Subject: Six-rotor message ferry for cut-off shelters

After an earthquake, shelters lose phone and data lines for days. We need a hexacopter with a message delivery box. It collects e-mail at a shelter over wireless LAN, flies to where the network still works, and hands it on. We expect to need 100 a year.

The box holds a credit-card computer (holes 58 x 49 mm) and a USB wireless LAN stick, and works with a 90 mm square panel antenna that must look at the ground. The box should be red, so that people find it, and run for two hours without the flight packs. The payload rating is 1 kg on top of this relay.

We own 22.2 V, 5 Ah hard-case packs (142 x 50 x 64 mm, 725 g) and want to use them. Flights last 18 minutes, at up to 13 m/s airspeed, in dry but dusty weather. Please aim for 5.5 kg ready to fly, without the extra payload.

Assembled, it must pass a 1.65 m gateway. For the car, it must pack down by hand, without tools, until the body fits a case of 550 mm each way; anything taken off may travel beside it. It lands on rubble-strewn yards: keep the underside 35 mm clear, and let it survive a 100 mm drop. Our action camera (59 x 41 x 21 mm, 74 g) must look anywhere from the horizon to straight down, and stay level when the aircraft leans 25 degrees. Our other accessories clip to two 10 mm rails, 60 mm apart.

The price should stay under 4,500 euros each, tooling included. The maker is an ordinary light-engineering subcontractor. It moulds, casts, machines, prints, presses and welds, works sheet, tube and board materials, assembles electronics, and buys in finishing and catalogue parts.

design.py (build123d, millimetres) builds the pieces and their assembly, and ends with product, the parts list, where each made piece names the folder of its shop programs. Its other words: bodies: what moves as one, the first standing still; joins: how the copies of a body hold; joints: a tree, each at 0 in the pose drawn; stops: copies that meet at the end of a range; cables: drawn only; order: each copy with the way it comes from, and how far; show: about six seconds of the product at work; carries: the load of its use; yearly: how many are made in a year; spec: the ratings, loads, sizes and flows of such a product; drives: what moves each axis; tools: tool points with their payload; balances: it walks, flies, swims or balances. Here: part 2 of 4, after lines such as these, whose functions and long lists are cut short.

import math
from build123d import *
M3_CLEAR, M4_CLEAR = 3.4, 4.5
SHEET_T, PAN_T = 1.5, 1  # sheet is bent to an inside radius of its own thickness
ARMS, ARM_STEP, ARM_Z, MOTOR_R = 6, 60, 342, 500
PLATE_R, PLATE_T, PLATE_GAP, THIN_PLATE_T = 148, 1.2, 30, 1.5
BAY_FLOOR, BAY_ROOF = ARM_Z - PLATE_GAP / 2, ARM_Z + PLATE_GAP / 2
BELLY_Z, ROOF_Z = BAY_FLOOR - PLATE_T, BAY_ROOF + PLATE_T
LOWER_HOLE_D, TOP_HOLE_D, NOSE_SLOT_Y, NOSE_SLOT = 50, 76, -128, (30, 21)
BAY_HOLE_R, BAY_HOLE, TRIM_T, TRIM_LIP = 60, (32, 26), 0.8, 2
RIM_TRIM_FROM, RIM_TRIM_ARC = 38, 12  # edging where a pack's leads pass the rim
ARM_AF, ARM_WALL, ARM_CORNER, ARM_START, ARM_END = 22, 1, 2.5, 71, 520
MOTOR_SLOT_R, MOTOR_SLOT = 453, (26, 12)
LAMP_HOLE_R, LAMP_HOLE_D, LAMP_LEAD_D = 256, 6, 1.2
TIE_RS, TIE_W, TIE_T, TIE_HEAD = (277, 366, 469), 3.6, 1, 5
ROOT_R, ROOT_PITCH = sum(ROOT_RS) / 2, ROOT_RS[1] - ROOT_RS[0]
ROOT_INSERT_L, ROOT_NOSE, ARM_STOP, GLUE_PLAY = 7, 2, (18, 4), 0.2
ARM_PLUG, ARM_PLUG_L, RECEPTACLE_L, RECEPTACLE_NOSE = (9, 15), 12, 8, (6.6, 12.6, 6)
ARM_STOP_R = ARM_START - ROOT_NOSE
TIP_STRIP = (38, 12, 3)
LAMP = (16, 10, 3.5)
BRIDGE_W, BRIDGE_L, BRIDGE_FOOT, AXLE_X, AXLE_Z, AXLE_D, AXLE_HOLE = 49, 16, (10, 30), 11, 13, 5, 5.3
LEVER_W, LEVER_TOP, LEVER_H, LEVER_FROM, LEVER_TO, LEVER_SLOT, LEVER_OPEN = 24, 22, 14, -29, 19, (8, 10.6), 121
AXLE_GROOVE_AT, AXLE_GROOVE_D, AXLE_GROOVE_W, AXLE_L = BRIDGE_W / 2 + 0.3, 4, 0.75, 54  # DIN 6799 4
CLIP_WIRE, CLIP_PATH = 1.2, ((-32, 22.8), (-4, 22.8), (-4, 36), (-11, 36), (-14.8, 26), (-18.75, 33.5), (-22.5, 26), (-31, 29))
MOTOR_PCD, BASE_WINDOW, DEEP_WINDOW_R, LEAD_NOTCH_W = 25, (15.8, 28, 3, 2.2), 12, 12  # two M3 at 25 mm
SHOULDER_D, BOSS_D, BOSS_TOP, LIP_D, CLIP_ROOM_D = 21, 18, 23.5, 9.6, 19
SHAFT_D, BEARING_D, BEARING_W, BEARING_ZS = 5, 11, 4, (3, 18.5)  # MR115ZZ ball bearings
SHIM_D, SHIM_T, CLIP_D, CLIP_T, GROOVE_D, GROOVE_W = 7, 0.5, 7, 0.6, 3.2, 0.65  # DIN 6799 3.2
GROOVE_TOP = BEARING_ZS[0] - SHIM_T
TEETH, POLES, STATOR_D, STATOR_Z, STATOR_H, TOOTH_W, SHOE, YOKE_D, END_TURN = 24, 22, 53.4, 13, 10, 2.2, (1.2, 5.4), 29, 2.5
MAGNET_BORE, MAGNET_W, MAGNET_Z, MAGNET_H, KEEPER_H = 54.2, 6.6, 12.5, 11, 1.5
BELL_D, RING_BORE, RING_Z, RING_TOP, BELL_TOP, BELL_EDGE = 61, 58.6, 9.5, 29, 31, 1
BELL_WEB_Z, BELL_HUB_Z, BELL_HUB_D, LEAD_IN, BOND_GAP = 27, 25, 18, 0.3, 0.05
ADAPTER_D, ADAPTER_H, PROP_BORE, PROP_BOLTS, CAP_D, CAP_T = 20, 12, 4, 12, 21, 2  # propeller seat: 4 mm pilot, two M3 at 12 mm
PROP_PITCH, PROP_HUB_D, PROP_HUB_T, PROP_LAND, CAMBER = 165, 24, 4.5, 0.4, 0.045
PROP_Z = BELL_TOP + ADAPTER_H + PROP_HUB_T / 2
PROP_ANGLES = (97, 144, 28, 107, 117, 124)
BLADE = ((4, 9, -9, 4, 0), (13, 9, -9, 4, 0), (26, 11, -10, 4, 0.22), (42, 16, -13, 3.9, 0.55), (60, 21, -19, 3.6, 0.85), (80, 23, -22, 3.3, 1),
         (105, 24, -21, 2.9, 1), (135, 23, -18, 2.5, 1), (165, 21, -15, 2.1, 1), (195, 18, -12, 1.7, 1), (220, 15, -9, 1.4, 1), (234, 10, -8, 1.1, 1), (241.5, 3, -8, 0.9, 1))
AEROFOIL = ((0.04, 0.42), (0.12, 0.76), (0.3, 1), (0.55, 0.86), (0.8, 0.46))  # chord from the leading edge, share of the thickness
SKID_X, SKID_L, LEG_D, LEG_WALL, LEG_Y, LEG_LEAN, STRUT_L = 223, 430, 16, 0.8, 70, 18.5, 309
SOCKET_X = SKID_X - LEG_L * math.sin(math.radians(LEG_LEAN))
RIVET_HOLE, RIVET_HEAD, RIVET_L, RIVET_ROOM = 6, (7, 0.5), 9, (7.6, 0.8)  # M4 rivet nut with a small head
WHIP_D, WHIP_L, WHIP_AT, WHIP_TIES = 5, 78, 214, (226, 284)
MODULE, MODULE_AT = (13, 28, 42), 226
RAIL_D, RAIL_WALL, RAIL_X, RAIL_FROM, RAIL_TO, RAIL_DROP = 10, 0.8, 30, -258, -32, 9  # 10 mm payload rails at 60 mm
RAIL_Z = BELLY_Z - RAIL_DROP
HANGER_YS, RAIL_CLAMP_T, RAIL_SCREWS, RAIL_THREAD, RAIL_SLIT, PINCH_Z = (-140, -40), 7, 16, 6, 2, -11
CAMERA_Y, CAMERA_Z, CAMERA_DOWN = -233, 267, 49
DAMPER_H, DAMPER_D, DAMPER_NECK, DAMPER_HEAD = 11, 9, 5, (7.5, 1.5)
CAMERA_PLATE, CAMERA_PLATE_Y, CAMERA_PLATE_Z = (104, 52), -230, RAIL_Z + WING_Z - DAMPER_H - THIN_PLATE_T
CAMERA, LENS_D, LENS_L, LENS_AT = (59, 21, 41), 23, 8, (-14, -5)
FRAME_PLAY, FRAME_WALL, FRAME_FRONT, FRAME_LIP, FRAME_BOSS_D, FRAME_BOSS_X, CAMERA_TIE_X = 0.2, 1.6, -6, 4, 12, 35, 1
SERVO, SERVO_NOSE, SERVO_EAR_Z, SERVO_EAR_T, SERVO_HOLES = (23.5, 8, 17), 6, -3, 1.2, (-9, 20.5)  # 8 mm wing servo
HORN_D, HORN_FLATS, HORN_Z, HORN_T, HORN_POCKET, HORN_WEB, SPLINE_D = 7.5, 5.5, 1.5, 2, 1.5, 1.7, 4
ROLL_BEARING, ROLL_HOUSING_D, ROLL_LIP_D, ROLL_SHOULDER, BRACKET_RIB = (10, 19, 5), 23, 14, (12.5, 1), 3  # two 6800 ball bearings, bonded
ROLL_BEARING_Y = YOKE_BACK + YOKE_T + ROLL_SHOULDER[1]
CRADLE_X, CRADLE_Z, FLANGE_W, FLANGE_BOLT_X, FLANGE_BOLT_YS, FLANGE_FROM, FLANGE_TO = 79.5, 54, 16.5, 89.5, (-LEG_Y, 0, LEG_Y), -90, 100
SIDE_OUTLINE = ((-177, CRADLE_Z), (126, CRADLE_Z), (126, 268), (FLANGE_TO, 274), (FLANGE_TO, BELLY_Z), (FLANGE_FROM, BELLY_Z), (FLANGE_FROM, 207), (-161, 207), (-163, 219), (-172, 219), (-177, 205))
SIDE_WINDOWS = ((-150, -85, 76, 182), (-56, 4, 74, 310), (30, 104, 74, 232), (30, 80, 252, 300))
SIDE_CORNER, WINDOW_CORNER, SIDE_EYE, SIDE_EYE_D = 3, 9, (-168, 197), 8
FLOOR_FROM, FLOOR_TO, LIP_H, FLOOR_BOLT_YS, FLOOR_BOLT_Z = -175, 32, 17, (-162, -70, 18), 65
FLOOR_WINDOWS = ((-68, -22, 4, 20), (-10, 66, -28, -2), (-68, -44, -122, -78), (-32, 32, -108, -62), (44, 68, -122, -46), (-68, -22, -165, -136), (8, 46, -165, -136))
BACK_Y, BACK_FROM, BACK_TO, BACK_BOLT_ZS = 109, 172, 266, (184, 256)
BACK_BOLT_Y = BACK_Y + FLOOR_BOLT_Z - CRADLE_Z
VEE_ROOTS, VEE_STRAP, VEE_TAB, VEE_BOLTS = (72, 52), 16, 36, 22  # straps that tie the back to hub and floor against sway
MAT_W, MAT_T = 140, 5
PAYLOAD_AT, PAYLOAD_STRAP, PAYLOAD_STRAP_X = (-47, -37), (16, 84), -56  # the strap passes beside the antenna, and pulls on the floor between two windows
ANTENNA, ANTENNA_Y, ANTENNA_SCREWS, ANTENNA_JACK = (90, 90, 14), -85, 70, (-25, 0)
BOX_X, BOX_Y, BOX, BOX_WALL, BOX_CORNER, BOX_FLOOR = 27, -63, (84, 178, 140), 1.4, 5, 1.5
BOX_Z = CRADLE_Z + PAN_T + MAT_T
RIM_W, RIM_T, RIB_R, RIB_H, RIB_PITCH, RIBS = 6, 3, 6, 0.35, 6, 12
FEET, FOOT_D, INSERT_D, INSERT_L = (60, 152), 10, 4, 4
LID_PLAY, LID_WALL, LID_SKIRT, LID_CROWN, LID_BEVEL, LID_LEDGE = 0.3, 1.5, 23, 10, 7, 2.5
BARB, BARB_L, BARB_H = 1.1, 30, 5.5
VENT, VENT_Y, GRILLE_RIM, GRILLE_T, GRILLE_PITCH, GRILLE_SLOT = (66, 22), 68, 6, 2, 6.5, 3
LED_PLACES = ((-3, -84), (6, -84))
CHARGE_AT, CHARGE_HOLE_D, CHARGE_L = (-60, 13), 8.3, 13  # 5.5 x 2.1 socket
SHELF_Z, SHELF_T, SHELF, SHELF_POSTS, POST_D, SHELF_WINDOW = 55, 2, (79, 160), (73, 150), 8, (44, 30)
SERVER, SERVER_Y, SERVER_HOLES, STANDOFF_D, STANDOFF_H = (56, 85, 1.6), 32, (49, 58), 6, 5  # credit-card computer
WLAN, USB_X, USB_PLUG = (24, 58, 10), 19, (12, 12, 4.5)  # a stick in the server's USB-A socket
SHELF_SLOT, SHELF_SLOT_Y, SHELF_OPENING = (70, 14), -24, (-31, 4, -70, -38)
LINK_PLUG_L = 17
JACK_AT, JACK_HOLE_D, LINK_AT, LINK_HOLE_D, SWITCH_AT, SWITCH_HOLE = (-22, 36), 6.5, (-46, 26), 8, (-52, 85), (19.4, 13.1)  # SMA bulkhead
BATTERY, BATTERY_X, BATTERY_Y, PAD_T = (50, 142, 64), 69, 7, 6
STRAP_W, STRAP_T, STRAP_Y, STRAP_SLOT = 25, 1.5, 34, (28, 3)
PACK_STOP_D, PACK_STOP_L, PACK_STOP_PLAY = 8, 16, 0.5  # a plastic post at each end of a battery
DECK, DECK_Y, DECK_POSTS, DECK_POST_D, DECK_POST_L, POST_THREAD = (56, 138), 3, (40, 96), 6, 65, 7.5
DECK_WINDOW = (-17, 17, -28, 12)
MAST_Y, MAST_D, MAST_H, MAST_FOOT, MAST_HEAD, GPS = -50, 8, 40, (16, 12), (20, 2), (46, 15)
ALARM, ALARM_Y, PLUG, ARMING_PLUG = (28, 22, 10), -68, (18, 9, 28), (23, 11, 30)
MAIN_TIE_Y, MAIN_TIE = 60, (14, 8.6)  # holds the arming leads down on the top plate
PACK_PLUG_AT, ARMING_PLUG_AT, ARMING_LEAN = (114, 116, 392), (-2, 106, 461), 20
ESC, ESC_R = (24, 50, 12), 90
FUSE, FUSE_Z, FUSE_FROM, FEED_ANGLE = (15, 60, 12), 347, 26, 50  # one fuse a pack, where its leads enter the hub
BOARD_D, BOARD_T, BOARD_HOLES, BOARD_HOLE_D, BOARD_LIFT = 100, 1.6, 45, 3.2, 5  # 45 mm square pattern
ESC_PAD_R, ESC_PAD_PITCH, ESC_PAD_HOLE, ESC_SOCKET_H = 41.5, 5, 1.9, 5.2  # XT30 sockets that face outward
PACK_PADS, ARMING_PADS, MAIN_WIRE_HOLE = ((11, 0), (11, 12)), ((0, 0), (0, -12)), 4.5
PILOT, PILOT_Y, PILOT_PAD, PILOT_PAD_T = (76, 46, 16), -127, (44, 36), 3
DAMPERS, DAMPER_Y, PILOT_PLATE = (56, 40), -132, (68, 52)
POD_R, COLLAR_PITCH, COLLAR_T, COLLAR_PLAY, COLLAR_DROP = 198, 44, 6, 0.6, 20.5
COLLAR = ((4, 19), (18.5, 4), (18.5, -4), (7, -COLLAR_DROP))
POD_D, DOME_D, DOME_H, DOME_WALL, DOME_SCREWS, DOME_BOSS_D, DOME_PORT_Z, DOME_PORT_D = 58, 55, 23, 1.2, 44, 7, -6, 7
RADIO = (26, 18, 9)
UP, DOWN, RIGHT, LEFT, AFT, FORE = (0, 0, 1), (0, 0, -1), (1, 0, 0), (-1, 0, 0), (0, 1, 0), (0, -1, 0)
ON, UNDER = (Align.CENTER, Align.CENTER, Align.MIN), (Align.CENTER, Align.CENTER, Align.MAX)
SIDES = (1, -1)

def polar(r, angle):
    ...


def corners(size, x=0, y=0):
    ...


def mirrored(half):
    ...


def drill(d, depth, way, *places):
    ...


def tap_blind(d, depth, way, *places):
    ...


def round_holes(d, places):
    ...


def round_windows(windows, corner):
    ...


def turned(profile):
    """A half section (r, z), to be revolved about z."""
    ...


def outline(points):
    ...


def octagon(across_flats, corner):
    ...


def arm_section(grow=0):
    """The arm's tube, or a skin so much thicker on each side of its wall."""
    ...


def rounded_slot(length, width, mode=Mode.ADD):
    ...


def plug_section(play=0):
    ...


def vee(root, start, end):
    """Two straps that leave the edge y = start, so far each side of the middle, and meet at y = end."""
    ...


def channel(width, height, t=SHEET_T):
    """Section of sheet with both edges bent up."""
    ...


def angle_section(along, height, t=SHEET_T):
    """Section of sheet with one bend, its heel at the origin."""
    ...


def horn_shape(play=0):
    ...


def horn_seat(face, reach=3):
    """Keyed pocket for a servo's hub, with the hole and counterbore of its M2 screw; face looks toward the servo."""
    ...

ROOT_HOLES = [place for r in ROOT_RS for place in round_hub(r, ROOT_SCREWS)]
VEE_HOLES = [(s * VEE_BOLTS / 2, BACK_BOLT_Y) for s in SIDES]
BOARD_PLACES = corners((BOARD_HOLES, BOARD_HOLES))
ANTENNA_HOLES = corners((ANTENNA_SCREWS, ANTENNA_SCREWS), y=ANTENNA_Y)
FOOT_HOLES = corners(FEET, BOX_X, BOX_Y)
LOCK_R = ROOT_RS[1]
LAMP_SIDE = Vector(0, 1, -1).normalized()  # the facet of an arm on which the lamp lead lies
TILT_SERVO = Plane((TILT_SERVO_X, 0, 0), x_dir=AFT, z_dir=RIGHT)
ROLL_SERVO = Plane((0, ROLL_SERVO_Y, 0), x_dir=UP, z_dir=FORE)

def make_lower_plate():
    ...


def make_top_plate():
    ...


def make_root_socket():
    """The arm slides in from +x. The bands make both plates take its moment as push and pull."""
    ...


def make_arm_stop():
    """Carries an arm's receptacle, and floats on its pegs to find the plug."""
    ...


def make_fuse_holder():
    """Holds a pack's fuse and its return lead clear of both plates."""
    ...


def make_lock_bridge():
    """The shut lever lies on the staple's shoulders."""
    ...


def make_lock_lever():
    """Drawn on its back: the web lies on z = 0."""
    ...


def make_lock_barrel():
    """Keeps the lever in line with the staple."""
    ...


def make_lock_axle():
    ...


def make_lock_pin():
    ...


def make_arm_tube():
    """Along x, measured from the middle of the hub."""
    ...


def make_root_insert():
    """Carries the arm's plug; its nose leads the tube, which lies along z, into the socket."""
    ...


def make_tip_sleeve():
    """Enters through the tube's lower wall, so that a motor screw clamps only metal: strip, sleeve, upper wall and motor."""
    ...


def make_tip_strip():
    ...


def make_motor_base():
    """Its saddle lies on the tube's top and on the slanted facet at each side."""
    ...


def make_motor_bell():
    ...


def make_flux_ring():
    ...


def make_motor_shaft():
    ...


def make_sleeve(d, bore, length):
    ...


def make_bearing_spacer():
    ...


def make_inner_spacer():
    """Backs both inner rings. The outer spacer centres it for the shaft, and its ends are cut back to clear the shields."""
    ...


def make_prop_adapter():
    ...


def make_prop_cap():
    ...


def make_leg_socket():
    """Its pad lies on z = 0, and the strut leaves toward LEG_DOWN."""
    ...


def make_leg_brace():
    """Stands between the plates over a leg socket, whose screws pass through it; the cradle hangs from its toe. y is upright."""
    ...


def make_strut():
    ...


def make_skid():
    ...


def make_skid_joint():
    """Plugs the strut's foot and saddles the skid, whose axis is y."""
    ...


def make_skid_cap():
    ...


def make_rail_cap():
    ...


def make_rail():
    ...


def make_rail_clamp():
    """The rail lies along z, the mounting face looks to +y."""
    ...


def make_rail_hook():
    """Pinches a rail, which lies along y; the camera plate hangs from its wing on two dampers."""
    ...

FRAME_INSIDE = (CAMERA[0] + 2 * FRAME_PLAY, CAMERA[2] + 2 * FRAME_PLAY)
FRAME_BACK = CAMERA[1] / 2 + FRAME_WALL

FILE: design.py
def make_camera_frame():
    with BuildPart() as frame:
        with BuildSketch(Plane.XZ.offset(-FRAME_BACK)):
            RectangleRounded(*[v + 2 * FRAME_WALL for v in FRAME_INSIDE], 2 + FRAME_WALL)
        extrude(amount=FRAME_BACK - FRAME_FRONT)
        Cylinder(FRAME_BOSS_D / 2 - 0.5, 2 * FRAME_BOSS_X, rotation=(0, 90, 0))
        with BuildSketch(Plane.XZ.offset(-CAMERA[1] / 2)):
            RectangleRounded(*FRAME_INSIDE, 2)
        extrude(amount=CAMERA[1], mode=Mode.SUBTRACT)
        with BuildSketch(Plane.XZ):
            RectangleRounded(*[v - 2 * FRAME_LIP for v in FRAME_INSIDE], 3)
        extrude(amount=-FRAME_BACK, mode=Mode.SUBTRACT)
        horn_seat(Plane((-FRAME_BOSS_X, 0, 0), x_dir=AFT, z_dir=LEFT))
        drill(INSERT_D, FRAME_BOSS_X, RIGHT, (0, 0, 0))
    return frame.part


# ---------------------------------------------------------------- cradle and relay box
def make_cradle_side():
    """The +x side; its inner face lies on x = 0."""
    heel = BELLY_Z - 2 * PAN_T
    with BuildPart() as side:
        with BuildSketch(Plane.YZ) as shape:
            add(outline([(y, min(z, heel)) for y, z in SIDE_OUTLINE]))
            fillet(shape.vertices().filter_by_position(Axis.Y, 0, heel - 1), SIDE_CORNER)
            round_windows(SIDE_WINDOWS, WINDOW_CORNER)
            round_holes(SIDE_EYE_D, [SIDE_EYE])
            round_holes(M3_CLEAR, [(y, FLOOR_BOLT_Z) for y in FLOOR_BOLT_YS] + [(BACK_BOLT_Y, z) for z in BACK_BOLT_ZS])
        extrude(amount=PAN_T)
        extrude(Plane((0, FLANGE_FROM, BELLY_Z), x_dir=RIGHT, z_dir=AFT) * angle_section(FLANGE_W, 10, PAN_T), FLANGE_TO - FLANGE_FROM, dir=AFT)
        fillet(side.edges().filter_by(Axis.Z).group_by(Axis.X)[-1], SIDE_CORNER)
        drill(M3_CLEAR, PAN_T, DOWN, *[(FLANGE_BOLT_X - CRADLE_X, y, BELLY_Z) for y in FLANGE_BOLT_YS])
    return side.part


def make_cradle_side_mirrored():
    with BuildPart() as side:
        add(make_cradle_side())
        mirror(about=Plane.YZ, mode=Mode.REPLACE)
    return side.part


def make_cradle_floor():
    with BuildPart() as floor:
        extrude(Plane.XZ.offset(-FLOOR_FROM) * channel(2 * CRADLE_X, LIP_H, PAN_T), FLOOR_TO - FLOOR_FROM, dir=AFT)
        fillet(floor.edges().filter_by(Axis.X).group_by(Axis.Z)[-1], SIDE_CORNER)
        with BuildSketch() as shape:
            Rectangle(2 * CRADLE_X, -4 * FLOOR_FROM)
            round_windows(FLOOR_WINDOWS, 6)
            round_holes(M3_CLEAR, ANTENNA_HOLES + FOOT_HOLES)
        extrude(amount=LIP_H, mode=Mode.INTERSECT)
        with BuildSketch() as tail:
            add(vee(VEE_ROOTS[0], FLOOR_TO, BACK_Y))
            with Locations((0, BACK_Y)):
                Rectangle(VEE_TAB, LIP_H, align=(Align.CENTER, Align.MIN))
            fillet(tail.vertices().group_by(Axis.Y)[-1], SIDE_CORNER)
            round_holes(M3_CLEAR, VEE_HOLES)
        extrude(amount=PAN_T)
        drill(M3_CLEAR, 2 * CRADLE_X, RIGHT, *[(-CRADLE_X, y, FLOOR_BOLT_Z - CRADLE_Z) for y in FLOOR_BOLT_YS])
    return floor.part


def make_cradle_back():
    """A panel between the sides, with straps and a lip up to the hub and down to the floor."""
    with BuildPart() as back:
        extrude(Plane.XY.offset(BACK_FROM) * channel(2 * CRADLE_X, LIP_H, PAN_T), BACK_TO - BACK_FROM, dir=UP)
        for s, root, start, end in zip(SIDES, VEE_ROOTS, (BACK_TO, BACK_FROM), (BELLY_Z, CRADLE_Z + PAN_T)):
            extrude(Plane.XZ * vee(root, start, end - 4 * s * PAN_T), PAN_T, dir=AFT)
            extrude(Plane((0, 0, end), x_dir=AFT, z_dir=(-s, 0, 0)) * angle_section(LIP_H, 4 * PAN_T, PAN_T), VEE_TAB / 2, both=True)
            drill(M3_CLEAR, PAN_T, (0, 0, -s), *[(x, y - BACK_Y, end) for x, y in VEE_HOLES])
        fillet(back.edges().filter_by_position(Axis.Y, LIP_H - 0.01, LIP_H + 0.01).filter_by(lambda edge: edge.length < 2 * PAN_T), SIDE_CORNER)
        drill(M3_CLEAR, 2 * CRADLE_X, RIGHT, *[(-CRADLE_X, BACK_BOLT_Y - BACK_Y, z) for z in BACK_BOLT_ZS])
    return back.part


def make_cradle_mat():
    with BuildPart() as mat:
        with BuildSketch():
            with Locations((0, (FLOOR_FROM + FLOOR_TO) / 2)):
                RectangleRounded(MAT_W, FLOOR_TO - FLOOR_FROM - 4, 4)
            round_holes(FOOT_D + 2, FOOT_HOLES + [(ANTENNA_JACK[0], ANTENNA_Y)])
            round_holes(8, ANTENNA_HOLES)
            with Locations(*[(PAYLOAD_STRAP_X, PAYLOAD_AT[1] + s * (PAYLOAD_STRAP[1] + STRAP_T) / 2) for s in SIDES]):
                SlotOverall(PAYLOAD_STRAP[0] + 3, 2 * STRAP_T, mode=Mode.SUBTRACT)
        extrude(amount=MAT_T)
    return mat.part


def ribs(length):
    """Shallow round ribs on both ends of the box."""
    with GridLocations(RIB_PITCH, length - 2 * (RIB_R - RIB_H), RIBS, 2):
        Circle(RIB_R)


def make_relay_box():
    wall = -BOX[0] / 2
    with BuildPart() as box:
        with BuildSketch():
            RectangleRounded(*BOX[:2], BOX_CORNER)
            ribs(BOX[1])
        extrude(amount=BOX[2])
        with BuildSketch(Plane.XY.offset(BOX[2])):
            RectangleRounded(BOX[0] + 2 * RIM_W, BOX[1] + 2 * RIM_W, BOX_CORNER)
        extrude(amount=-RIM_T)
        with BuildSketch(Plane.XY.offset(BOX_FLOOR)):
            RectangleRounded(BOX[0] - 2 * BOX_WALL, BOX[1] - 2 * BOX_WALL, BOX_CORNER - BOX_WALL)
        extrude(amount=BOX[2], mode=Mode.SUBTRACT)
        with Locations(*corners(FEET)):
            Cylinder(FOOT_D / 2, MAT_T, align=UNDER)
        with Locations(*corners(SHELF_POSTS)):
            Cylinder(POST_D / 2 + 0.6, SHELF_Z, align=ON)
        drill(INSERT_D, MAT_T + 0.5, UP, *[(x, y, -MAT_T) for x, y in corners(FEET)])
        drill(2.3, 9, DOWN, *[(x, y, SHELF_Z) for x, y in corners(SHELF_POSTS)])
        drill(JACK_HOLE_D, BOX_WALL, RIGHT, (wall, *JACK_AT))
        drill(LINK_HOLE_D, BOX_WALL, RIGHT, (wall, *LINK_AT))
        drill(CHARGE_HOLE_D, BOX_WALL, RIGHT, (wall, *CHARGE_AT))
        with Locations((wall, *SWITCH_AT)):
            Box(4 * BOX_WALL, *SWITCH_HOLE, mode=Mode.SUBTRACT)
    return box.part


LID_INSIDE = [v + 2 * (RIM_W + LID_PLAY) for v in BOX[:2]]
LID = [v + 2 * LID_WALL for v in LID_INSIDE]


def make_box_lid():
    """Its ledge, which lies on the box's rim, is z = 0."""
    with BuildPart() as lid:
        with BuildSketch(Plane.XY.offset(-LID_SKIRT)):
            RectangleRounded(*LID, BOX_CORNER + LID_WALL + 2)
        extrude(amount=LID_SKIRT + LID_CROWN)
        chamfer(lid.edges().group_by(Axis.Z)[-1], LID_BEVEL)
        with BuildSketch():
            ribs(LID[1])
        extrude(amount=-LID_SKIRT)
        with BuildSketch():
            RectangleRounded(*LID_INSIDE, BOX_CORNER)
        extrude(amount=-LID_SKIRT, mode=Mode.SUBTRACT)
        for z, inset in ((0, LID_LEDGE), (LID_CROWN - LID_WALL, LID_BEVEL)):
            with BuildSketch(Plane.XY.offset(z)):
                RectangleRounded(*[v - 2 * inset for v in LID_INSIDE], BOX_CORNER)
        loft(mode=Mode.SUBTRACT)
        for s in SIDES:  # barbs that snap under the rim, and let go over a 45 degree ramp
            x, z = s * LID_INSIDE[0] / 2, LID_PLAY - RIM_T - 0.1
            extrude(Plane.XZ * outline(((x, z), (x - s * BARB, z - BARB), (x - s * BARB, z - BARB - 0.6), (x, z - BARB_H))), BARB_L / 2, both=True)
        with BuildSketch():
            with Locations((0, VENT_Y)):
                RectangleRounded(*VENT, 3)
            with Locations(*LED_PLACES):
                Circle(1.6)
        extrude(amount=LID_CROWN, mode=Mode.SUBTRACT)
    return lid.part


def make_vent_grille():
    with BuildPart() as grille:
        with BuildSketch():
            RectangleRounded(*[v + 2 * GRILLE_RIM for v in VENT], 4)
            with GridLocations(GRILLE_PITCH, 0, 9, 1):
                SlotOverall(VENT[1] + 3, GRILLE_SLOT, rotation=60, mode=Mode.SUBTRACT)
        extrude(amount=GRILLE_T)
    return grille.part


SERVER_PLACES = corners(SERVER_HOLES, y=SERVER_Y + 10)
SOCKETS_Y = SERVER_Y - SERVER[1] / 2
WLAN_Y = SOCKETS_Y - WLAN[1] / 2


def make_relay_shelf():
    with BuildPart() as shelf:
        with BuildSketch():
            RectangleRounded(*SHELF, 2)
            with Locations((0, SERVER_Y + 10)):
                RectangleRounded(*SHELF_WINDOW, 5, rotation=90, mode=Mode.SUBTRACT)
            with Locations((0, SHELF_SLOT_Y)):
                SlotOverall(*SHELF_SLOT, mode=Mode.SUBTRACT)
            round_windows([SHELF_OPENING], 5)
            round_holes(3.2, corners(SHELF_POSTS))
        extrude(amount=SHELF_T)
        with Locations(*SERVER_PLACES):
            Cylinder(STANDOFF_D / 2, SHELF_T + STANDOFF_H, align=ON)
            Hole(0.9)
        with Locations((USB_X, WLAN_Y - WLAN[1] / 4)):  # the wireless LAN unit lies on this pad
            Box(WLAN[0] - 8, WLAN[1] / 4, SHELF_T + STANDOFF_H, align=ON)
    return shelf.part


# ---------------------------------------------------------------- top side, electronics bay and pods
def make_deck():
    with BuildPart() as deck:
        with BuildSketch():
            with Locations((0, DECK_Y)):
                RectangleRounded(*DECK, 4)
            round_windows([DECK_WINDOW], 8)
            round_holes(M3_CLEAR, corners(DECK_POSTS) + [(0, MAST_Y)])
        extrude(amount=PLATE_T)
    return deck.part


def make_deck_post():
    with BuildPart() as post:
        Cylinder(DECK_POST_D / 2, DECK_POST_L, align=ON)
        tap_blind(3, POST_THREAD, UP, (0, 0, 0))
        tap_blind(3, POST_THREAD, DOWN, (0, 0, DECK_POST_L))
    return post.part


def make_battery_stop():
    with BuildPart() as post:
        Cylinder(PACK_STOP_D / 2, PACK_STOP_L, align=ON)
        chamfer(post.edges().sort_by(Axis.Z)[-1], 1)
        tap_blind(3, POST_THREAD, UP, (0, 0, 0))
    return post.part


MAST = ((MAST_FOOT[0] / 2, 0), (MAST_FOOT[0] / 2, MAST_FOOT[1]), (MAST_D / 2, MAST_FOOT[1]), (MAST_D / 2, MAST_H - MAST_HEAD[1]),
        (MAST_HEAD[0] / 2, MAST_H - MAST_HEAD[1]), (MAST_HEAD[0] / 2, MAST_H))


def make_mast():
    with BuildPart() as mast:
        revolve(turned(((0, 0), *MAST, (0, MAST_H))))
        tap_blind(3, POST_THREAD, UP, (0, 0, 0))
    return mast.part


def make_battery_pad():
    """Clears the screw heads under a battery."""
    with BuildPart() as pad:
        with BuildSketch():
            RectangleRounded(BATTERY[0] - 2, BATTERY[1] - 8, 3)
            with Locations(*[(x - BATTERY_X, y - BATTERY_Y) for x, y in ROOT_HOLES if abs(x - BATTERY_X) < BATTERY[0] / 2 and abs(y) < BATTERY[1] / 2]):
                SlotOverall(16, 9, mode=Mode.SUBTRACT)
        extrude(amount=PAD_T)
    return pad.part


def make_pilot_plate():
    with BuildPart() as plate:
        with BuildSketch():
            RectangleRounded(*PILOT_PLATE, 5)
            round_holes(DAMPER_NECK, corners(DAMPERS))
        extrude(amount=THIN_PLATE_T)
    return plate.part


def make_pilot_pad():
    with BuildPart() as pad:
        with BuildSketch():
            RectangleRounded(*PILOT_PAD, 3)
        extrude(amount=PILOT_PAD_T)
    return pad.part


def make_power_board():
    with BuildPart() as board:
        with BuildSketch():
            Circle(BOARD_D / 2)
            round_holes(BOARD_HOLE_D, BOARD_PLACES)
            round_holes(MAIN_WIRE_HOLE, [(s * x, y) for x, y in PACK_PADS for s in SIDES] + list(ARMING_PADS))
            with Locations(*ON_BAY):
                round_holes(ESC_PAD_HOLE, [(ESC_PAD_R, s * ESC_PAD_PITCH / 2) for s in SIDES])
        extrude(amount=BOARD_T)
    return board.part


def make_pod_collar():
    """The arm lies along z, the foot looks to -y."""
    with BuildPart() as collar:
        with BuildSketch():
            add(outline(mirrored(COLLAR)))
            with Locations((0, COLLAR_PLAY / 2)):  # its screw draws the foot up against the tube
                add(octagon(ARM_AF + COLLAR_PLAY, ARM_CORNER), mode=Mode.SUBTRACT)
        extrude(amount=COLLAR_T / 2, both=True)
        drill(3, 2 * COLLAR_DROP, AFT, (0, -COLLAR_DROP, 0))
    return collar.part


def make_pod_plate():
    with BuildPart() as plate:
        with BuildSketch():
            Circle(POD_D / 2)
            round_holes(M3_CLEAR, [(s * COLLAR_PITCH / 2, 0) for s in SIDES])
            round_holes(2.5, [(0, s * DOME_SCREWS / 2) for s in SIDES])
        extrude(amount=THIN_PLATE_T)
    return plate.part


def dome_body(wall):
    with BuildPart() as dome:
        with BuildSketch(Plane.XZ):
            Ellipse(DOME_D / 2 - wall, DOME_H - wall)
            Rectangle(DOME_D, DOME_D, align=(Align.MIN, Align.MAX), mode=Mode.INTERSECT)
        revolve()
    return dome.part


def make_pod_dome():
    with BuildPart() as bosses:
        with GridLocations(0, DOME_SCREWS, 1, 2):
            Cylinder(DOME_BOSS_D / 2, DOME_H, align=UNDER)
        add(dome_body(DOME_WALL / 2), mode=Mode.INTERSECT)
    with BuildPart() as dome:
        add(dome_body(0))
        add(dome_body(DOME_WALL), mode=Mode.SUBTRACT)
        add(bosses.part)
        drill(1.8, 7, DOWN, *[(0, s * DOME_SCREWS / 2) for s in SIDES])
        drill(DOME_PORT_D, DOME_D, (*polar(1, 225), 0), (0, 0, DOME_PORT_Z))
        drill(DOME_PORT_D, DOME_D, (*polar(1, 135), 0), (0, 0, DOME_PORT_Z))
    return dome.part


# ---------------------------------------------------------------- bought parts
def make_button_screw(length):
    """ISO 7380, M3."""
    with BuildPart() as screw:
        revolve(turned(((0, -length), (1.5, -length), (1.5, 0), (2.85, 0), (2.85, 0.3), (2.3, 1.05), (1.3, 1.65), (0, 1.65))))
        with BuildSketch(Plane.XY.offset(1.65)):
            RegularPolygon(1, 6, major_radius=False)
        extrude(amount=-1, mode=Mode.SUBTRACT)
    return screw.part


def make_cap_screw(d, length):
    """ISO 4762."""
    head, key = {2: (3.8, 1.5), 3: (5.5, 2.5), 4: (7, 3)}[d]
    with BuildPart() as screw:
        Cylinder(d / 2, length, align=UNDER)
        Cylinder(head / 2, d, align=ON)
        with BuildSketch(Plane.XY.offset(d)):
            RegularPolygon(key / 2, 6, major_radius=False)
        extrude(amount=-0.55 * d, mode=Mode.SUBTRACT)
    return screw.part


def make_tapping_screw(d, length):
    with BuildPart() as screw:
        revolve(turned(((0, -length), (0.1 * d, -length), (d / 2, 0.8 * d - length), (d / 2, 0), (0.95 * d, 0), (0.95 * d, 0.48 * d), (0.62 * d, 0.83 * d), (0, 0.83 * d))))
    return screw.part


def make_lock_nut():
    """ISO 10511, M3."""
    with BuildPart() as nut:
        with BuildSketch():
            RegularPolygon(2.75, 6, major_radius=False)
        extrude(amount=2.4)
        Cylinder(2.5, 4, align=ON)
        Hole(1.5)
    return nut.part


def make_insert():
    with BuildPart() as insert:
        Cylinder(INSERT_D / 2, INSERT_L, align=UNDER)
        Hole(1.5)
    return insert.part


def make_rivet_nut():
    """M4; the head bears on z = 0."""
    with BuildPart() as nut:  # the fold that it makes behind the wall is left undrawn
        Cylinder(RIVET_HOLE / 2, RIVET_L, align=UNDER)
        Cylinder(RIVET_HEAD[0] / 2, RIVET_HEAD[1], align=ON)
        Hole(2)
    return nut.part


def make_e_clip(groove, outside, t):
    """DIN 6799, open toward +x."""
    with BuildPart() as clip:
        add(make_sleeve(outside, groove, t))
        Box(outside, 0.84 * groove, 2 * t, align=(Align.MIN, Align.CENTER, Align.CENTER), mode=Mode.SUBTRACT)
    return clip.part


def make_r_clip():
    with BuildPart() as clip:
        with BuildLine(Plane.XZ) as path:
            FilletPolyline(*CLIP_PATH, radius=[4, 3, 3, 1.5, 1.5, 1.5])
        with BuildSketch(Plane(path.line @ 0, z_dir=path.line % 0)):
            Circle(CLIP_WIRE / 2)
        sweep()
    return clip.part


def make_bearing_outer(shield_d, ring_d, d, width):
    """An outer ring with its shields."""
    with BuildPart() as ring:
        revolve(turned(((shield_d / 2, 0.3), (ring_d / 2, 0.3), (ring_d / 2, 0), (d / 2, 0), (d / 2, width), (ring_d / 2, width), (ring_d / 2, width - 0.3), (shield_d / 2, width - 0.3))))
    return ring.part


def make_stator():
    with BuildPart() as core:
        with BuildSketch(Plane.XY.offset(STATOR_Z)):
            Circle(YOKE_D / 2)
            with PolarLocations(STATOR_D / 2, TEETH):
                Rectangle(STATOR_D / 2 - BOSS_D / 2, TOOTH_W, align=(Align.MAX, Align.CENTER))
                Rectangle(*SHOE, align=(Align.MAX, Align.CENTER))
            Circle(STATOR_D / 2 - 0.01, mode=Mode.INTERSECT)
            Circle((BOSS_D + BOND_GAP) / 2, mode=Mode.SUBTRACT)
        extrude(amount=STATOR_H)
    return core.part


def make_winding():
    inner, outer, slot = YOKE_D / 2 + 1.5, STATOR_D / 2 - SHOE[0] - 0.3, math.tan(math.pi / TEETH)
    with BuildPart() as coil:
        extrude(Plane.XY.offset(STATOR_Z - END_TURN) * outline([(r, s * (r * slot - 0.25)) for r, s in ((inner, 1), (inner, -1), (outer, -1), (outer, 1))]), STATOR_H + 2 * END_TURN, dir=UP)
        chamfer(coil.edges().filter_by_position(Axis.Z, STATOR_Z + STATOR_H, BELL_TOP).sort_by(SortBy.LENGTH)[-2:], 1.1)
        with Locations((0, 0, STATOR_Z)):
            Box(STATOR_D, TOOTH_W, STATOR_H, align=ON, mode=Mode.SUBTRACT)
    with BuildPart() as winding:
        with PolarLocations(0, TEETH):
            add(coil.part)
        with Locations((0, 0, STATOR_Z - END_TURN - 0.5)):
            add(make_sleeve(2 * inner + 3, YOKE_D, 2))
    return winding.part


def make_magnet_ring():
    with BuildPart() as ring:
        with BuildSketch(Plane.XY.offset(MAGNET_Z)):
            with PolarLocations(MAGNET_BORE / 2, POLES):
                Rectangle(MAGNET_W, MAGNET_W, align=(Align.MIN, Align.CENTER))
            Circle((RING_BORE - BOND_GAP) / 2, mode=Mode.INTERSECT)
        extrude(amount=MAGNET_H)
        with Locations((0, 0, MAGNET_Z - KEEPER_H)):
            add(make_sleeve(RING_BORE - BOND_GAP, MAGNET_BORE + 1, KEEPER_H))
    return ring.part


def blade_section(r, nose, tail, thickness, share):
    slope = math.tan(share * math.atan(PROP_PITCH / (2 * math.pi * r)))
    lead, trail = Vector(nose, slope * (nose - tail) / 2), Vector(tail, slope * (tail - nose) / 2)
    land, arch = Vector(0, PROP_LAND / 2), 4 * CAMBER * share * (lead - trail).length
    with BuildSketch(Plane.YZ.offset(r)) as section:
        with BuildLine():
            for s in SIDES:
                skin = [lead + (trail - lead) * c + Vector(0, arch * c * (1 - c) + s * h * (thickness - PROP_LAND) / 2) for c, h in AEROFOIL]
                Spline(*[point + land * s for point in (lead, *skin, trail)])
            Line(lead + land, lead - land)
            Line(trail + land, trail - land)
        make_face()
    return section.sketch.face()


def make_propeller_ccw():
    """Turns anticlockwise, seen from above."""
    with BuildPart() as blade:
        loft([blade_section(*row) for row in BLADE])
    with BuildPart() as propeller:
        Cylinder(PROP_HUB_D / 2, PROP_HUB_T, rotation=(0, 0, 90))
        with PolarLocations(0, 2):
            add(blade.part)
        Hole(PROP_BORE / 2)
        with GridLocations(PROP_BOLTS, 0, 2, 1):
            Hole(M3_CLEAR / 2)
    return propeller.part


def make_propeller_cw():
    with BuildPart() as propeller:
        add(make_propeller_ccw())
        mirror(about=Plane.XZ, mode=Mode.REPLACE)
    return propeller.part


def make_arm_plug():
    """Its mouth lies on z = 0."""
    with BuildPart() as plug:
        extrude(plug_section(), ARM_PLUG_L, dir=UP)
        extrude(receptacle_nose(0.2), RECEPTACLE_NOSE[2] + 0.5, dir=UP, mode=Mode.SUBTRACT)
    return plug.part


def receptacle_nose(play=0):
    with BuildSketch() as shape:
        Rectangle(*[v + play for v in RECEPTACLE_NOSE[:2]])
        chamfer(shape.vertices().group_by(Axis.X)[0], 2)  # the key
    return shape.sketch


def make_arm_receptacle():
    with BuildPart() as receptacle:
        extrude(plug_section(), RECEPTACLE_L, dir=DOWN)
        extrude(receptacle_nose(), RECEPTACLE_NOSE[2], dir=UP)
        chamfer(receptacle.edges().group_by(Axis.Z)[-1], 0.8)
    return receptacle.part


def make_arm_grommet(length, width):
    """Lines a slot or hole in the top of a tube that lies along x."""
    with BuildPart() as wall:
        extrude(Plane.YZ * arm_section(), length, both=True)
        with BuildSketch():
            rounded_slot(length, width)
        extrude(amount=ARM_AF, mode=Mode.SUBTRACT)
    with BuildPart() as grommet:
        with BuildSketch():
            rounded_slot(length + 2 * TRIM_T, width + 2 * TRIM_T)
            rounded_slot(length - 2 * TRIM_T, width - 2 * TRIM_T, Mode.SUBTRACT)
        extrude(amount=ARM_AF)
        extrude(Plane.YZ * arm_section(TRIM_T), length, both=True, mode=Mode.INTERSECT)
        add(wall.part, mode=Mode.SUBTRACT)
    return grommet.part


def make_case(size, edge):
    """A cased or sleeved unit, standing on z = 0."""
    with BuildPart() as case:
        Box(*size, align=ON)
        fillet(case.edges(), edge)
    return case.part


def make_tie(inside, head):
    """A cable tie drawn tight round that outline, with its head at that point."""
    with BuildPart() as tie:
        with BuildSketch():
            add(inside)
            offset(amount=TIE_T)
            with Locations(head):
                Rectangle(TIE_HEAD, TIE_HEAD)
            add(inside, mode=Mode.SUBTRACT)
        extrude(amount=TIE_W / 2, both=True)
    return tie.part


def wrapped(radius, *points):
    """The outline of a band round a tube and over points on its +x side, which are given from -y to +y."""
    def touch(p, way):
        return polar(radius, math.degrees(math.atan2(p[1], p[0]) + way * math.acos(radius / math.hypot(*p))))
    with BuildSketch() as shape:
        with BuildLine():
            Polyline(touch(points[0], -1), *points, touch(points[-1], 1))
            ThreePointArc(touch(points[-1], 1), (-radius, 0), touch(points[0], -1))
        make_face()
    return shape.sketch


def make_arm_tie():
    ring = [polar(ARM_AF / 2 / math.cos(math.pi / 8), 22.5 + 45 * k) for k in range(8)]
    over_lead = [polar(ARM_AF / 2 + LAMP_LEAD_D + 0.4, -45 + a) for a in (-7, 7)]
    return make_tie(outline(ring[:7] + over_lead + ring[7:]), (0, -ARM_AF / 2 - TIE_HEAD / 2))


def make_whip_tie():
    over_whip = [Vector((LEG_D + WHIP_D) / 2, 0) + Vector(polar(WHIP_D / 2 / math.cos(math.radians(15)), a)) for a in (-45, -15, 15, 45)]
    return make_tie(wrapped(LEG_D / 2, *[(p.X, p.Y) for p in over_whip]), (-LEG_D / 2 - TIE_HEAD / 2, 0))


def make_module_tie():
    near, far, half = LEG_D / 2, LEG_D / 2 + MODULE[0], MODULE[1] / 2
    return make_tie(wrapped(LEG_D / 2, (near, -half), (far, -half), (far, half), (near, half)), (-LEG_D / 2 - TIE_HEAD / 2, 0))


def make_camera_tie():
    front, top = -CAMERA[1] / 2, FRAME_INSIDE[1] / 2 + FRAME_WALL
    return make_tie(outline(((front, -CAMERA[2] / 2), (FRAME_FRONT, -top), (FRAME_BACK, -top), (FRAME_BACK, top), (FRAME_FRONT, top), (front, CAMERA[2] / 2))), (FRAME_BACK + 1, 0))


def make_main_tie():
    half, height = MAIN_TIE[0] / 2, MAIN_TIE[1]
    return make_tie(outline(mirrored(((half, 0), (half, height - 2), (half - 2, height)))), (0, height + TIE_HEAD / 2))


def make_strap():
    """Round a battery, its pad and the top plate, whose underside is z = 0."""
    height = PLATE_T + PAD_T + BATTERY[2]
    with BuildPart() as strap:
        with BuildSketch(Plane.XZ):
            with Locations((0, height / 2)):
                RectangleRounded(BATTERY[0] + 2 * STRAP_T, height + 2 * STRAP_T, 2.5)
            with Locations((0, height + STRAP_T)):
                RectangleRounded(BATTERY[0] - 6, 6, 2.5)
            with Locations((0, height / 2)):
                RectangleRounded(BATTERY[0], height, 0.7, mode=Mode.SUBTRACT)
        extrude(amount=STRAP_W / 2, both=True)
    return strap.part


def make_payload_strap():
    """Round the cradle's floor, whose underside is z = 0, and its mat, as it lies without a payload."""
    height = PAN_T + MAT_T
    with BuildPart() as strap:  # the spare length, wound on itself, is left undrawn
        with BuildSketch(Plane.YZ):
            with Locations((0, height / 2)):
                RectangleRounded(PAYLOAD_STRAP[1] + 2 * STRAP_T, height + 2 * STRAP_T, 2.2)
                RectangleRounded(PAYLOAD_STRAP[1], height, 0.7, mode=Mode.SUBTRACT)
        extrude(amount=PAYLOAD_STRAP[0] / 2, both=True)
    return strap.part


def make_plug(width, thickness, length):
    """Plug and socket; the leads enter along z."""
    # The two halves pull apart, and are drawn mated as one piece that its stiff leads carry
    with BuildPart() as plug:
        with BuildSketch():
            SlotOverall(width, thickness)
        extrude(amount=length / 2, both=True)
        with BuildSketch():
            SlotOverall(width + 2, thickness + 2)
        extrude(amount=-length / 3)
    return plug.part


def make_gps():
    with BuildPart() as gps:
        with BuildSketch():
            RectangleRounded(GPS[0], GPS[0], 9)
        extrude(amount=GPS[1])
        with Locations((0, 0, GPS[1] - 75)):
            Sphere(75, mode=Mode.INTERSECT)
        fillet(gps.edges().group_by(Axis.Z)[0], 2)
    return gps.part


def make_flight_controller():
    with BuildPart() as pilot:
        Box(*PILOT, align=ON)
        fillet(pilot.edges().filter_by(Axis.Z), 3)
        with Locations((0, 0, PILOT[2])):
            Box(PILOT[0] - 8, PILOT[1] - 8, 0.8, mode=Mode.SUBTRACT)
        with Locations((0, -PILOT[1] / 2, PILOT[2] / 2)):
            Box(12, 6, 5, mode=Mode.SUBTRACT)
    return pilot.part

def make_damper():
    """For sheet up to 1.5 thick at each end."""
    t, (head, lip) = THIN_PLATE_T, DAMPER_HEAD
    half = ((1, -t - lip), (head / 2 - 1, -t - lip), (head / 2, -t), (DAMPER_NECK / 2, -t), (DAMPER_NECK / 2, 0), (head / 2, 0), (DAMPER_D / 2, DAMPER_H / 3))
    with BuildPart() as damper:
        revolve(turned((*half, *[(r, DAMPER_H - z) for r, z in half[::-1]])))
    return damper.part


def make_camera():
    with BuildPart() as camera:
        Box(*CAMERA)
        fillet(camera.edges().filter_by(Axis.Y), 2)
        with BuildSketch(Plane.XZ.offset(CAMERA[1] / 2)):
            with Locations(LENS_AT):
                Circle(LENS_D / 2)
        extrude(amount=LENS_L)
        drill(LENS_D - 5, 1.5, AFT, (LENS_AT[0], -CAMERA[1] / 2 - LENS_L, LENS_AT[1]))
        drill(11, 0.6, AFT, (17, -CAMERA[1] / 2, 10))
        with Locations((17, -CAMERA[1] / 2, -8)):
            Box(15, 1, 16, mode=Mode.SUBTRACT)
    return camera.part


def make_servo_case():
    with BuildPart() as case:
        with Locations((SERVO[0] / 2 - SERVO_NOSE, 0, 0)):
            Box(*SERVO, align=UNDER)
            with Locations((0, 0, SERVO_EAR_Z)):
                Box(SERVO_HOLES[1] - SERVO_HOLES[0] + 5, SERVO[1], SERVO_EAR_T, align=UNDER)
        drill(2.4, SERVO[2], DOWN, *[(x, 0) for x in SERVO_HOLES])
        drill(SPLINE_D + 0.1, 5, DOWN, (0, 0))
    return case.part


def make_servo_output():
    with BuildPart() as output:
        extrude(Plane.XY.offset(HORN_Z) * horn_shape(), HORN_T)
        with Locations((0, 0, HORN_Z)):
            Cylinder(SPLINE_D / 2, HORN_Z + 4.9, align=UNDER)
        drill(2, 5.5, DOWN, (0, 0, HORN_Z + HORN_T))
    return output.part


def make_rod(d, length, edge):
    with BuildPart() as rod:
        Cylinder(d / 2, length, align=ON)
        chamfer(rod.edges().filter_by(GeomType.CIRCLE), edge)
    return rod.part


def make_antenna():
    with BuildPart() as antenna:
        Box(*ANTENNA, align=UNDER)
        fillet(antenna.edges().filter_by(Axis.Z), 5)
        fillet(antenna.edges().group_by(Axis.Z)[0], 3)
        with Locations(ANTENNA_JACK):
            Cylinder(4, 6, align=ON)
        drill(3, 6, DOWN, *corners((ANTENNA_SCREWS, ANTENNA_SCREWS)))
    return antenna.part


def make_server():
    """Board, processor, memory card and the network and USB sockets."""
    with BuildPart() as server:
        with BuildSketch():
            RectangleRounded(*SERVER[:2], 3)
            round_holes(2.7, [(x, y - SERVER_Y) for x, y in SERVER_PLACES])
        extrude(amount=SERVER[2])
        for at, size in (((0, 10), (14, 14, 6)), ((-17, -33), (16, 19, 13.5)), ((2, -34), (14, 17, 15.5)), ((USB_X, -34), (14, 17, 15.5)), ((24.5, 10), (5, 48, 8.5)), ((0, 35), (12, 13, 2))):
            with Locations((*at, SERVER[2])):
                Box(*size, align=ON)
        with Locations((USB_X, -SERVER[1] / 2, WLAN[2] / 2)):
            Box(*[v + 0.3 for v in USB_PLUG], align=(Align.CENTER, Align.MIN, Align.CENTER), mode=Mode.SUBTRACT)
    return server.part


def make_wireless_unit():
    with BuildPart() as stick:
        add(make_case(WLAN, 2))
        with Locations((0, WLAN[1] / 2, WLAN[2] / 2)):
            Box(*USB_PLUG, align=(Align.CENTER, Align.MIN, Align.CENTER))
    return stick.part


def make_jack():
    """SMA bulkhead; its flange bears on z = 0, the thread points up."""
    with BuildPart() as jack:
        with BuildSketch():
            RegularPolygon(4, 6, major_radius=False)
        extrude(amount=-2.5)
        Cylinder(3.175, 11, align=ON)
        Cylinder(2, 8, align=UNDER)
    return jack.part


def make_thin_nut(d, across_flats, height):
    with BuildPart() as nut:
        with BuildSketch():
            RegularPolygon(across_flats / 2, 6, major_radius=False)
            Circle(d / 2, mode=Mode.SUBTRACT)
        extrude(amount=height)
    return nut.part


def make_charging_socket():
    with BuildPart() as socket:
        revolve(turned(((0, -CHARGE_L), (3.25, -CHARGE_L), (3.25, -8), (4, -8), (4, 0), (5, 0), (5, 2), (2.8, 2), (2.8, -7), (1, -7), (1, 1), (0, 1))))
    return socket.part


def make_edging(length, width):
    """Channel strip round the edge of a slot or hole in a centre plate."""
    with BuildPart() as edging:
        for z, height, reach in ((-TRIM_T, TRIM_T, TRIM_LIP), (0, PLATE_T, 0), (PLATE_T, TRIM_T, TRIM_LIP)):
            with BuildSketch(Plane.XY.offset(z)):
                for grow, mode in ((reach, Mode.ADD), (-TRIM_T, Mode.SUBTRACT)):
                    rounded_slot(length + 2 * grow, width + 2 * grow, mode)
            extrude(amount=height)
        Box(length, 0.5, 4 * PLATE_T, align=(Align.MIN, Align.CENTER, Align.CENTER), mode=Mode.SUBTRACT)  # where its ends meet
    return edging.part


def make_rim_edging():
    """The same strip on the top plate's rim, from +x onward."""
    inner, outer, top = PLATE_R - TRIM_LIP, PLATE_R + TRIM_T, PLATE_T + TRIM_T
    with BuildPart() as edging:
        revolve(turned(((inner, -TRIM_T), (outer, -TRIM_T), (outer, top), (inner, top), (inner, PLATE_T), (PLATE_R, PLATE_T), (PLATE_R, 0), (inner, 0))), revolution_arc=RIM_TRIM_ARC)
    return edging.part


def make_link_socket():
    """Snaps into the box's wall; its flange bears on z = 0."""
    r = LINK_HOLE_D / 2 - 0.1
    with BuildPart() as socket:
        revolve(turned(((0, -9), (r, -9), (r, -5), (r + 0.6, -BOX_WALL), (r, -BOX_WALL), (r, 0), (r + 1.5, 0), (r + 1.5, 1.5), (2.6, 1.5), (2.6, -6), (0, -6))))
    return socket.part


def make_link_plug():
    with BuildPart() as plug:
        revolve(turned(((0, -6), (2.5, -6), (2.5, 1.5), (4, 1.5), (4, 12), (2, LINK_PLUG_L), (0, LINK_PLUG_L))))
    return plug.part


def make_rocker_switch():
    with BuildPart() as switch:
        Box(21, 15, 2, align=ON)
        extrude(Plane.XZ * outline(((-8.3, 0), (8.3, 0), (8.3, 5.09), (-8.3, 3))), 5, both=True)
        Box(19, 12.7, 11, align=UNDER)
        Box(7.8, 4.8, 17.1, align=UNDER)
    return switch.part


def make_led():
    with BuildPart() as led:
        Cylinder(1.5, 5.16, align=ON)
        fillet(led.edges().sort_by(Axis.Z)[-1], 1.4)
        Cylinder(1.9, 1, align=ON)
        Box(3, 0.5, 4, align=UNDER)
    return led.part


# ---------------------------------------------------------------- places
def facing(way, at, x_dir=None):
    return Plane(Vector(at), x_dir=x_dir, z_dir=way).location


def spots(places, z, way=UP):
    return [facing(way, (x, y, z)) for x, y in places]


def through(place, *point):
    return (place * Pos(*point)).position


ALONG_ARM = facing(RIGHT, (0, 0, 0), AFT)  # stands a piece that is drawn round z on an arm
FLIP = Rot(180, 0, 0)
ON_ARM = [Pos(0, 0, ARM_Z) * Rot(0, 0, ARM_STEP * k) for k in range(ARMS)]
ON_TIP = [arm * Pos(MOTOR_R, 0, 0) for arm in ON_ARM]
ON_MOTOR = [tip * Pos(0, 0, ARM_AF / 2) for tip in ON_TIP]
ON_ROTOR = [Pos(motor.position) * Rot(0, 0, angle) for motor, angle in zip(ON_MOTOR, PROP_ANGLES)]
ON_LOCK = [arm * Pos(LOCK_R, 0, ROOF_Z - ARM_Z) for arm in ON_ARM]
ON_ROOT = [arm * Pos(ARM_STOP_R, 0, 0) * ALONG_ARM for arm in ON_ARM]
ON_BAY = [Rot(0, 0, ARM_STEP * (k + 0.5)) for k in range(ARMS)]
ON_SKID = [Pos(s * SKID_X, 0, LEG_D / 2) * Rot(0, -s * LEG_LEAN, 0) for s in SIDES]
ON_LEG = [skid * Pos(0, j * LEG_Y, 0) for skid in ON_SKID for j in SIDES]
ON_SOCKET = [Pos(s * SOCKET_X, j * LEG_Y, BELLY_Z) * Rot(0, 0, 90 - 90 * s) for s in SIDES for j in SIDES]
ON_WHIP = [leg * Rot(0, 0, -90) for leg in ON_LEG[1::2]]
ON_POD = [arm * Pos(POD_R, 0, 0) for arm in ON_ARM[::3]]
ON_COLLAR = [pod * Pos(s * COLLAR_PITCH / 2, 0, 0) for pod in ON_POD for s in SIDES]
POD_Z = -COLLAR_DROP - THIN_PLATE_T
ON_RAIL = [facing((0, -s, 0), (s * RAIL_X, y, RAIL_Z), (s, 0, 0)) for s in SIDES for y in HANGER_YS]  # pinch screws outward
ON_HOOK = [Pos(s * RAIL_X, CAMERA_PLATE_Y, RAIL_Z) * Rot(0, 0, 90 - 90 * s) for s in SIDES]
ON_GIMBAL = Pos(0, CAMERA_Y, CAMERA_Z)
ON_CAMERA = ON_GIMBAL * Rot(CAMERA_DOWN, 0, 0)
ON_ROLL_BEARING = [ON_GIMBAL * facing(AFT, (0, ROLL_BEARING_Y + k * ROLL_BEARING[2], 0)) for k in range(2)]
ON_PIVOT = ON_CAMERA * facing(RIGHT, (FRAME_BOSS_X, 0, 0))
ON_SERVO = [ON_GIMBAL * ROLL_SERVO.location, ON_GIMBAL * TILT_SERVO.location]
ON_HORN = [ON_SERVO[0], ON_CAMERA * TILT_SERVO.location]
ON_BOX = Pos(BOX_X, BOX_Y, BOX_Z)
ON_LID = ON_BOX * Pos(0, 0, BOX[2])
ON_SHELF = ON_BOX * Pos(0, 0, SHELF_Z)
ON_LINK = ON_BOX * facing(LEFT, (-BOX[0] / 2, *LINK_AT))
ON_PACK_PLUG = [Pos(s * PACK_PLUG_AT[0], *PACK_PLUG_AT[1:]) * Rot(0, 0, 90) for s in SIDES]
ON_ARMING_PLUG = Pos(ARMING_PLUG_AT) * Rot(0, ARMING_LEAN, 0) * Rot(0, 0, 90)
CRADLE_BOLTS = [(s, y, z) for s in SIDES for y, z in [(y, FLOOR_BOLT_Z) for y in FLOOR_BOLT_YS] + [(BACK_BOLT_Y, z) for z in BACK_BOLT_ZS]]

if __name__ == "__main__":
    button = {length: make_button_screw(length) for length in (6, 8, 10, 12, 14, 22, 25, 30)}
    nut, root_socket, arm_stop, fuse_holder, fuse, rim_edging = make_lock_nut(), make_root_socket(), make_arm_stop(), make_fuse_holder(), make_case(FUSE, 3), make_rim_edging()
    lock_bridge, lock_lever, lock_barrel, lock_axle, lock_pin, r_clip = make_lock_bridge(), make_lock_lever(), make_lock_barrel(), make_lock_axle(), make_lock_pin(), make_r_clip()
    arm_tube, root_insert, tip_sleeve, tip_strip, lamp, cable_tie = make_arm_tube(), make_root_insert(), make_tip_sleeve(), make_tip_strip(), make_case(LAMP, 1), make_arm_tie()
    arm_plug, receptacle, slot_grommet, lamp_grommet = make_arm_plug(), make_arm_receptacle(), make_arm_grommet(*MOTOR_SLOT), make_arm_grommet(LAMP_HOLE_D, LAMP_HOLE_D)
    motor_base, motor_bell, flux_ring, motor_shaft, bearing_spacer = make_motor_base(), make_motor_bell(), make_flux_ring(), make_motor_shaft(), make_bearing_spacer()
    stator, winding, magnet_ring, inner_spacer = make_stator(), make_winding(), make_magnet_ring(), make_inner_spacer()
    outer_ring, inner_ring, shim = make_bearing_outer(7.2, 9.6, BEARING_D, BEARING_W), make_sleeve(6.8, SHAFT_D, BEARING_W), make_sleeve(SHIM_D, SHAFT_D + 0.1, SHIM_T)
    roll_outer_ring, roll_inner_ring = make_bearing_outer(13.3, 16.1, *ROLL_BEARING[1:]), make_sleeve(12.9, *ROLL_BEARING[::2])
    shaft_clip, axle_clip = make_e_clip(GROOVE_D, CLIP_D, CLIP_T), make_e_clip(AXLE_GROOVE_D, 9, AXLE_GROOVE_W - 0.05)
    prop_adapter, prop_cap, propeller_ccw, propeller_cw = make_prop_adapter(), make_prop_cap(), make_propeller_ccw(), make_propeller_cw()
    leg_socket, leg_brace, strut, skid, skid_joint, rivet_nut, skid_cap = make_leg_socket(), make_leg_brace(), make_strut(), make_skid(), make_skid_joint(), make_rivet_nut(), make_skid_cap()
    rail, rail_cap, rail_clamp, rail_hook = make_rail(), make_rail_cap(), make_rail_clamp(), make_rail_hook()
    deck_post, battery_stop, battery_pad = make_deck_post(), make_battery_stop(), make_battery_pad()
    pod_collar, pod_plate, pod_dome, radio = make_pod_collar(), make_pod_plate(), make_pod_dome(), make_case(RADIO, 1)
    servo_case, servo_output, whip, whip_tie = make_servo_case(), make_servo_output(), make_rod(WHIP_D, WHIP_L, 1), make_whip_tie()
    esc, battery, strap, plug, damper, led = make_case(ESC, 2), make_case(BATTERY, 4), make_strap(), make_plug(*PLUG), make_damper(), make_led()
    board_spacer, insert, socket_screw = make_sleeve(6, BOARD_HOLE_D, BOARD_LIFT), make_insert(), make_cap_screw(3, 40)
    joint_screw, set_screw, horn_screw = make_cap_screw(4, 16), make_cap_screw(3, 10), make_cap_screw(2, 6)
    small_tapper, large_tapper = make_tapping_screw(2.2, 6.5), make_tapping_screw(2.9, 9.5)

    assembly = Compound(children=[
        Pos(0, 0, BELLY_Z) * make_lower_plate(),  # Lower plate-1
        Pos(0, 0, BAY_ROOF) * make_top_plate(),  # Top plate-1
        Pos(0, 0, BAY_ROOF) * make_edging(TOP_HOLE_D, TOP_HOLE_D),  # Hub edging-1
        Pos(0, NOSE_SLOT_Y, BELLY_Z) * make_edging(*NOSE_SLOT),  # Nose edging-1
        *[Pos(0, 0, BAY_ROOF) * Rot(0, 0, angle) * rim_edging for angle in (RIM_TRIM_FROM, 180 - RIM_TRIM_FROM - RIM_TRIM_ARC)],  # Rim edging
        *[arm * Pos(ROOT_R, 0, 0) * root_socket for arm in ON_ARM],  # Root socket
        *[place * button[6] for place in spots(ROOT_HOLES, BELLY_Z, DOWN) + spots(ROOT_HOLES[:2 * ARMS], ROOF_Z)],  # Root screw
        *[place * button[8] for place in spots(ROOT_HOLES[2 * ARMS:], ROOF_Z + SHEET_T)],  # Bridge screw
        *[root * Pos(0, 0, -ARM_STOP[1] / 2) * arm_stop for root in ON_ROOT],  # Arm stop
        *[root * receptacle for root in ON_ROOT],  # Arm receptacle
        *[lock * lock_bridge for lock in ON_LOCK],  # Lock bridge
        *[lock * Pos(0, 0, LEVER_TOP) * FLIP * lock_lever for lock in ON_LOCK],  # Lock lever
        *[lock * facing((0, s, 0), (AXLE_X, s * (LEVER_W / 2 + 0.15), AXLE_Z)) * lock_barrel for lock in ON_LOCK for s in SIDES],  # Lock barrel
        *[lock * facing(AFT, (AXLE_X, 0, AXLE_Z)) * lock_axle for lock in ON_LOCK],  # Lock axle
        *[lock * facing((0, s, 0), (AXLE_X, s * AXLE_GROOVE_AT, AXLE_Z), DOWN) * axle_clip for lock in ON_LOCK for s in SIDES],  # Axle clip
        *[lock * Pos(0, 0, SHEET_T) * FLIP * lock_pin for lock in ON_LOCK],  # Lock pin
        *[lock * r_clip for lock in ON_LOCK],  # Spring clip

        *[arm * arm_tube for arm in ON_ARM],  # Arm tube
        *[root * Pos(0, 0, ROOT_NOSE) * root_insert for root in ON_ROOT],  # Root insert
        *[root * arm_plug for root in ON_ROOT],  # Arm plug
        *[arm * Pos(MOTOR_SLOT_R, 0, 0) * slot_grommet for arm in ON_ARM],  # Slot grommet
        *[arm * facing(LAMP_SIDE, (LAMP_HOLE_R, 0, 0), RIGHT) * lamp_grommet for arm in ON_ARM],  # Lamp grommet
        *[tip * Pos(s * MOTOR_PCD / 2, 0, -ARM_AF / 2) * tip_sleeve for tip in ON_TIP for s in SIDES],  # Tip sleeve
        *[tip * Pos(0, 0, -ARM_AF / 2) * FLIP * tip_strip for tip in ON_TIP],  # Tip strip
        *[tip * Pos(s * MOTOR_PCD / 2, 0, -ARM_AF / 2 - TIP_STRIP[2]) * FLIP * button[30] for tip in ON_TIP for s in SIDES],  # Motor screw
        *[tip * Pos(0, 0, -ARM_AF / 2 - TIP_STRIP[2]) * FLIP * lamp for tip in ON_TIP],  # Position lamp
        *[arm * Pos(r, 0, 0) * ALONG_ARM * cable_tie for arm in ON_ARM for r in TIE_RS],  # Arm tie
        *[motor * motor_base for motor in ON_MOTOR],  # Motor base
        *[motor * stator for motor in ON_MOTOR],  # Stator
        *[motor * winding for motor in ON_MOTOR],  # Winding
        *[motor * Pos(0, 0, z) * outer_ring for motor in ON_MOTOR for z in BEARING_ZS],  # Bearing outer ring
        *[rotor * Pos(0, 0, z) * inner_ring for rotor in ON_ROTOR for z in BEARING_ZS],  # Bearing inner ring
        *[motor * Pos(0, 0, BEARING_ZS[0] + BEARING_W) * bearing_spacer for motor in ON_MOTOR],  # Bearing spacer
        *[rotor * Pos(0, 0, BEARING_ZS[0] + BEARING_W) * inner_spacer for rotor in ON_ROTOR],  # Inner spacer
        *[rotor * motor_bell for rotor in ON_ROTOR],  # Motor bell
        *[rotor * flux_ring for rotor in ON_ROTOR],  # Flux ring
        *[rotor * magnet_ring for rotor in ON_ROTOR],  # Magnet ring
        *[rotor * motor_shaft for rotor in ON_ROTOR],  # Motor shaft
        *[rotor * Pos(0, 0, GROOVE_TOP) * shim for rotor in ON_ROTOR],  # Shim
        *[rotor * Pos(0, 0, GROOVE_TOP - GROOVE_W) * shaft_clip for rotor in ON_ROTOR],  # Shaft clip
        *[rotor * Pos(0, 0, BELL_TOP) * prop_adapter for rotor in ON_ROTOR],  # Propeller adapter
        *[rotor * Pos(0, 0, PROP_Z) * propeller_ccw for rotor in ON_ROTOR[0::2]],  # Anticlockwise propeller
        *[rotor * Pos(0, 0, PROP_Z) * propeller_cw for rotor in ON_ROTOR[1::2]],  # Clockwise propeller
        *[rotor * Pos(0, 0, PROP_Z + PROP_HUB_T / 2) * prop_cap for rotor in ON_ROTOR],  # Propeller cap
        *[rotor * Pos(s * PROP_BOLTS / 2, 0, PROP_Z + PROP_HUB_T / 2 + CAP_T) * button[25] for rotor in ON_ROTOR for s in SIDES],  # Propeller screw
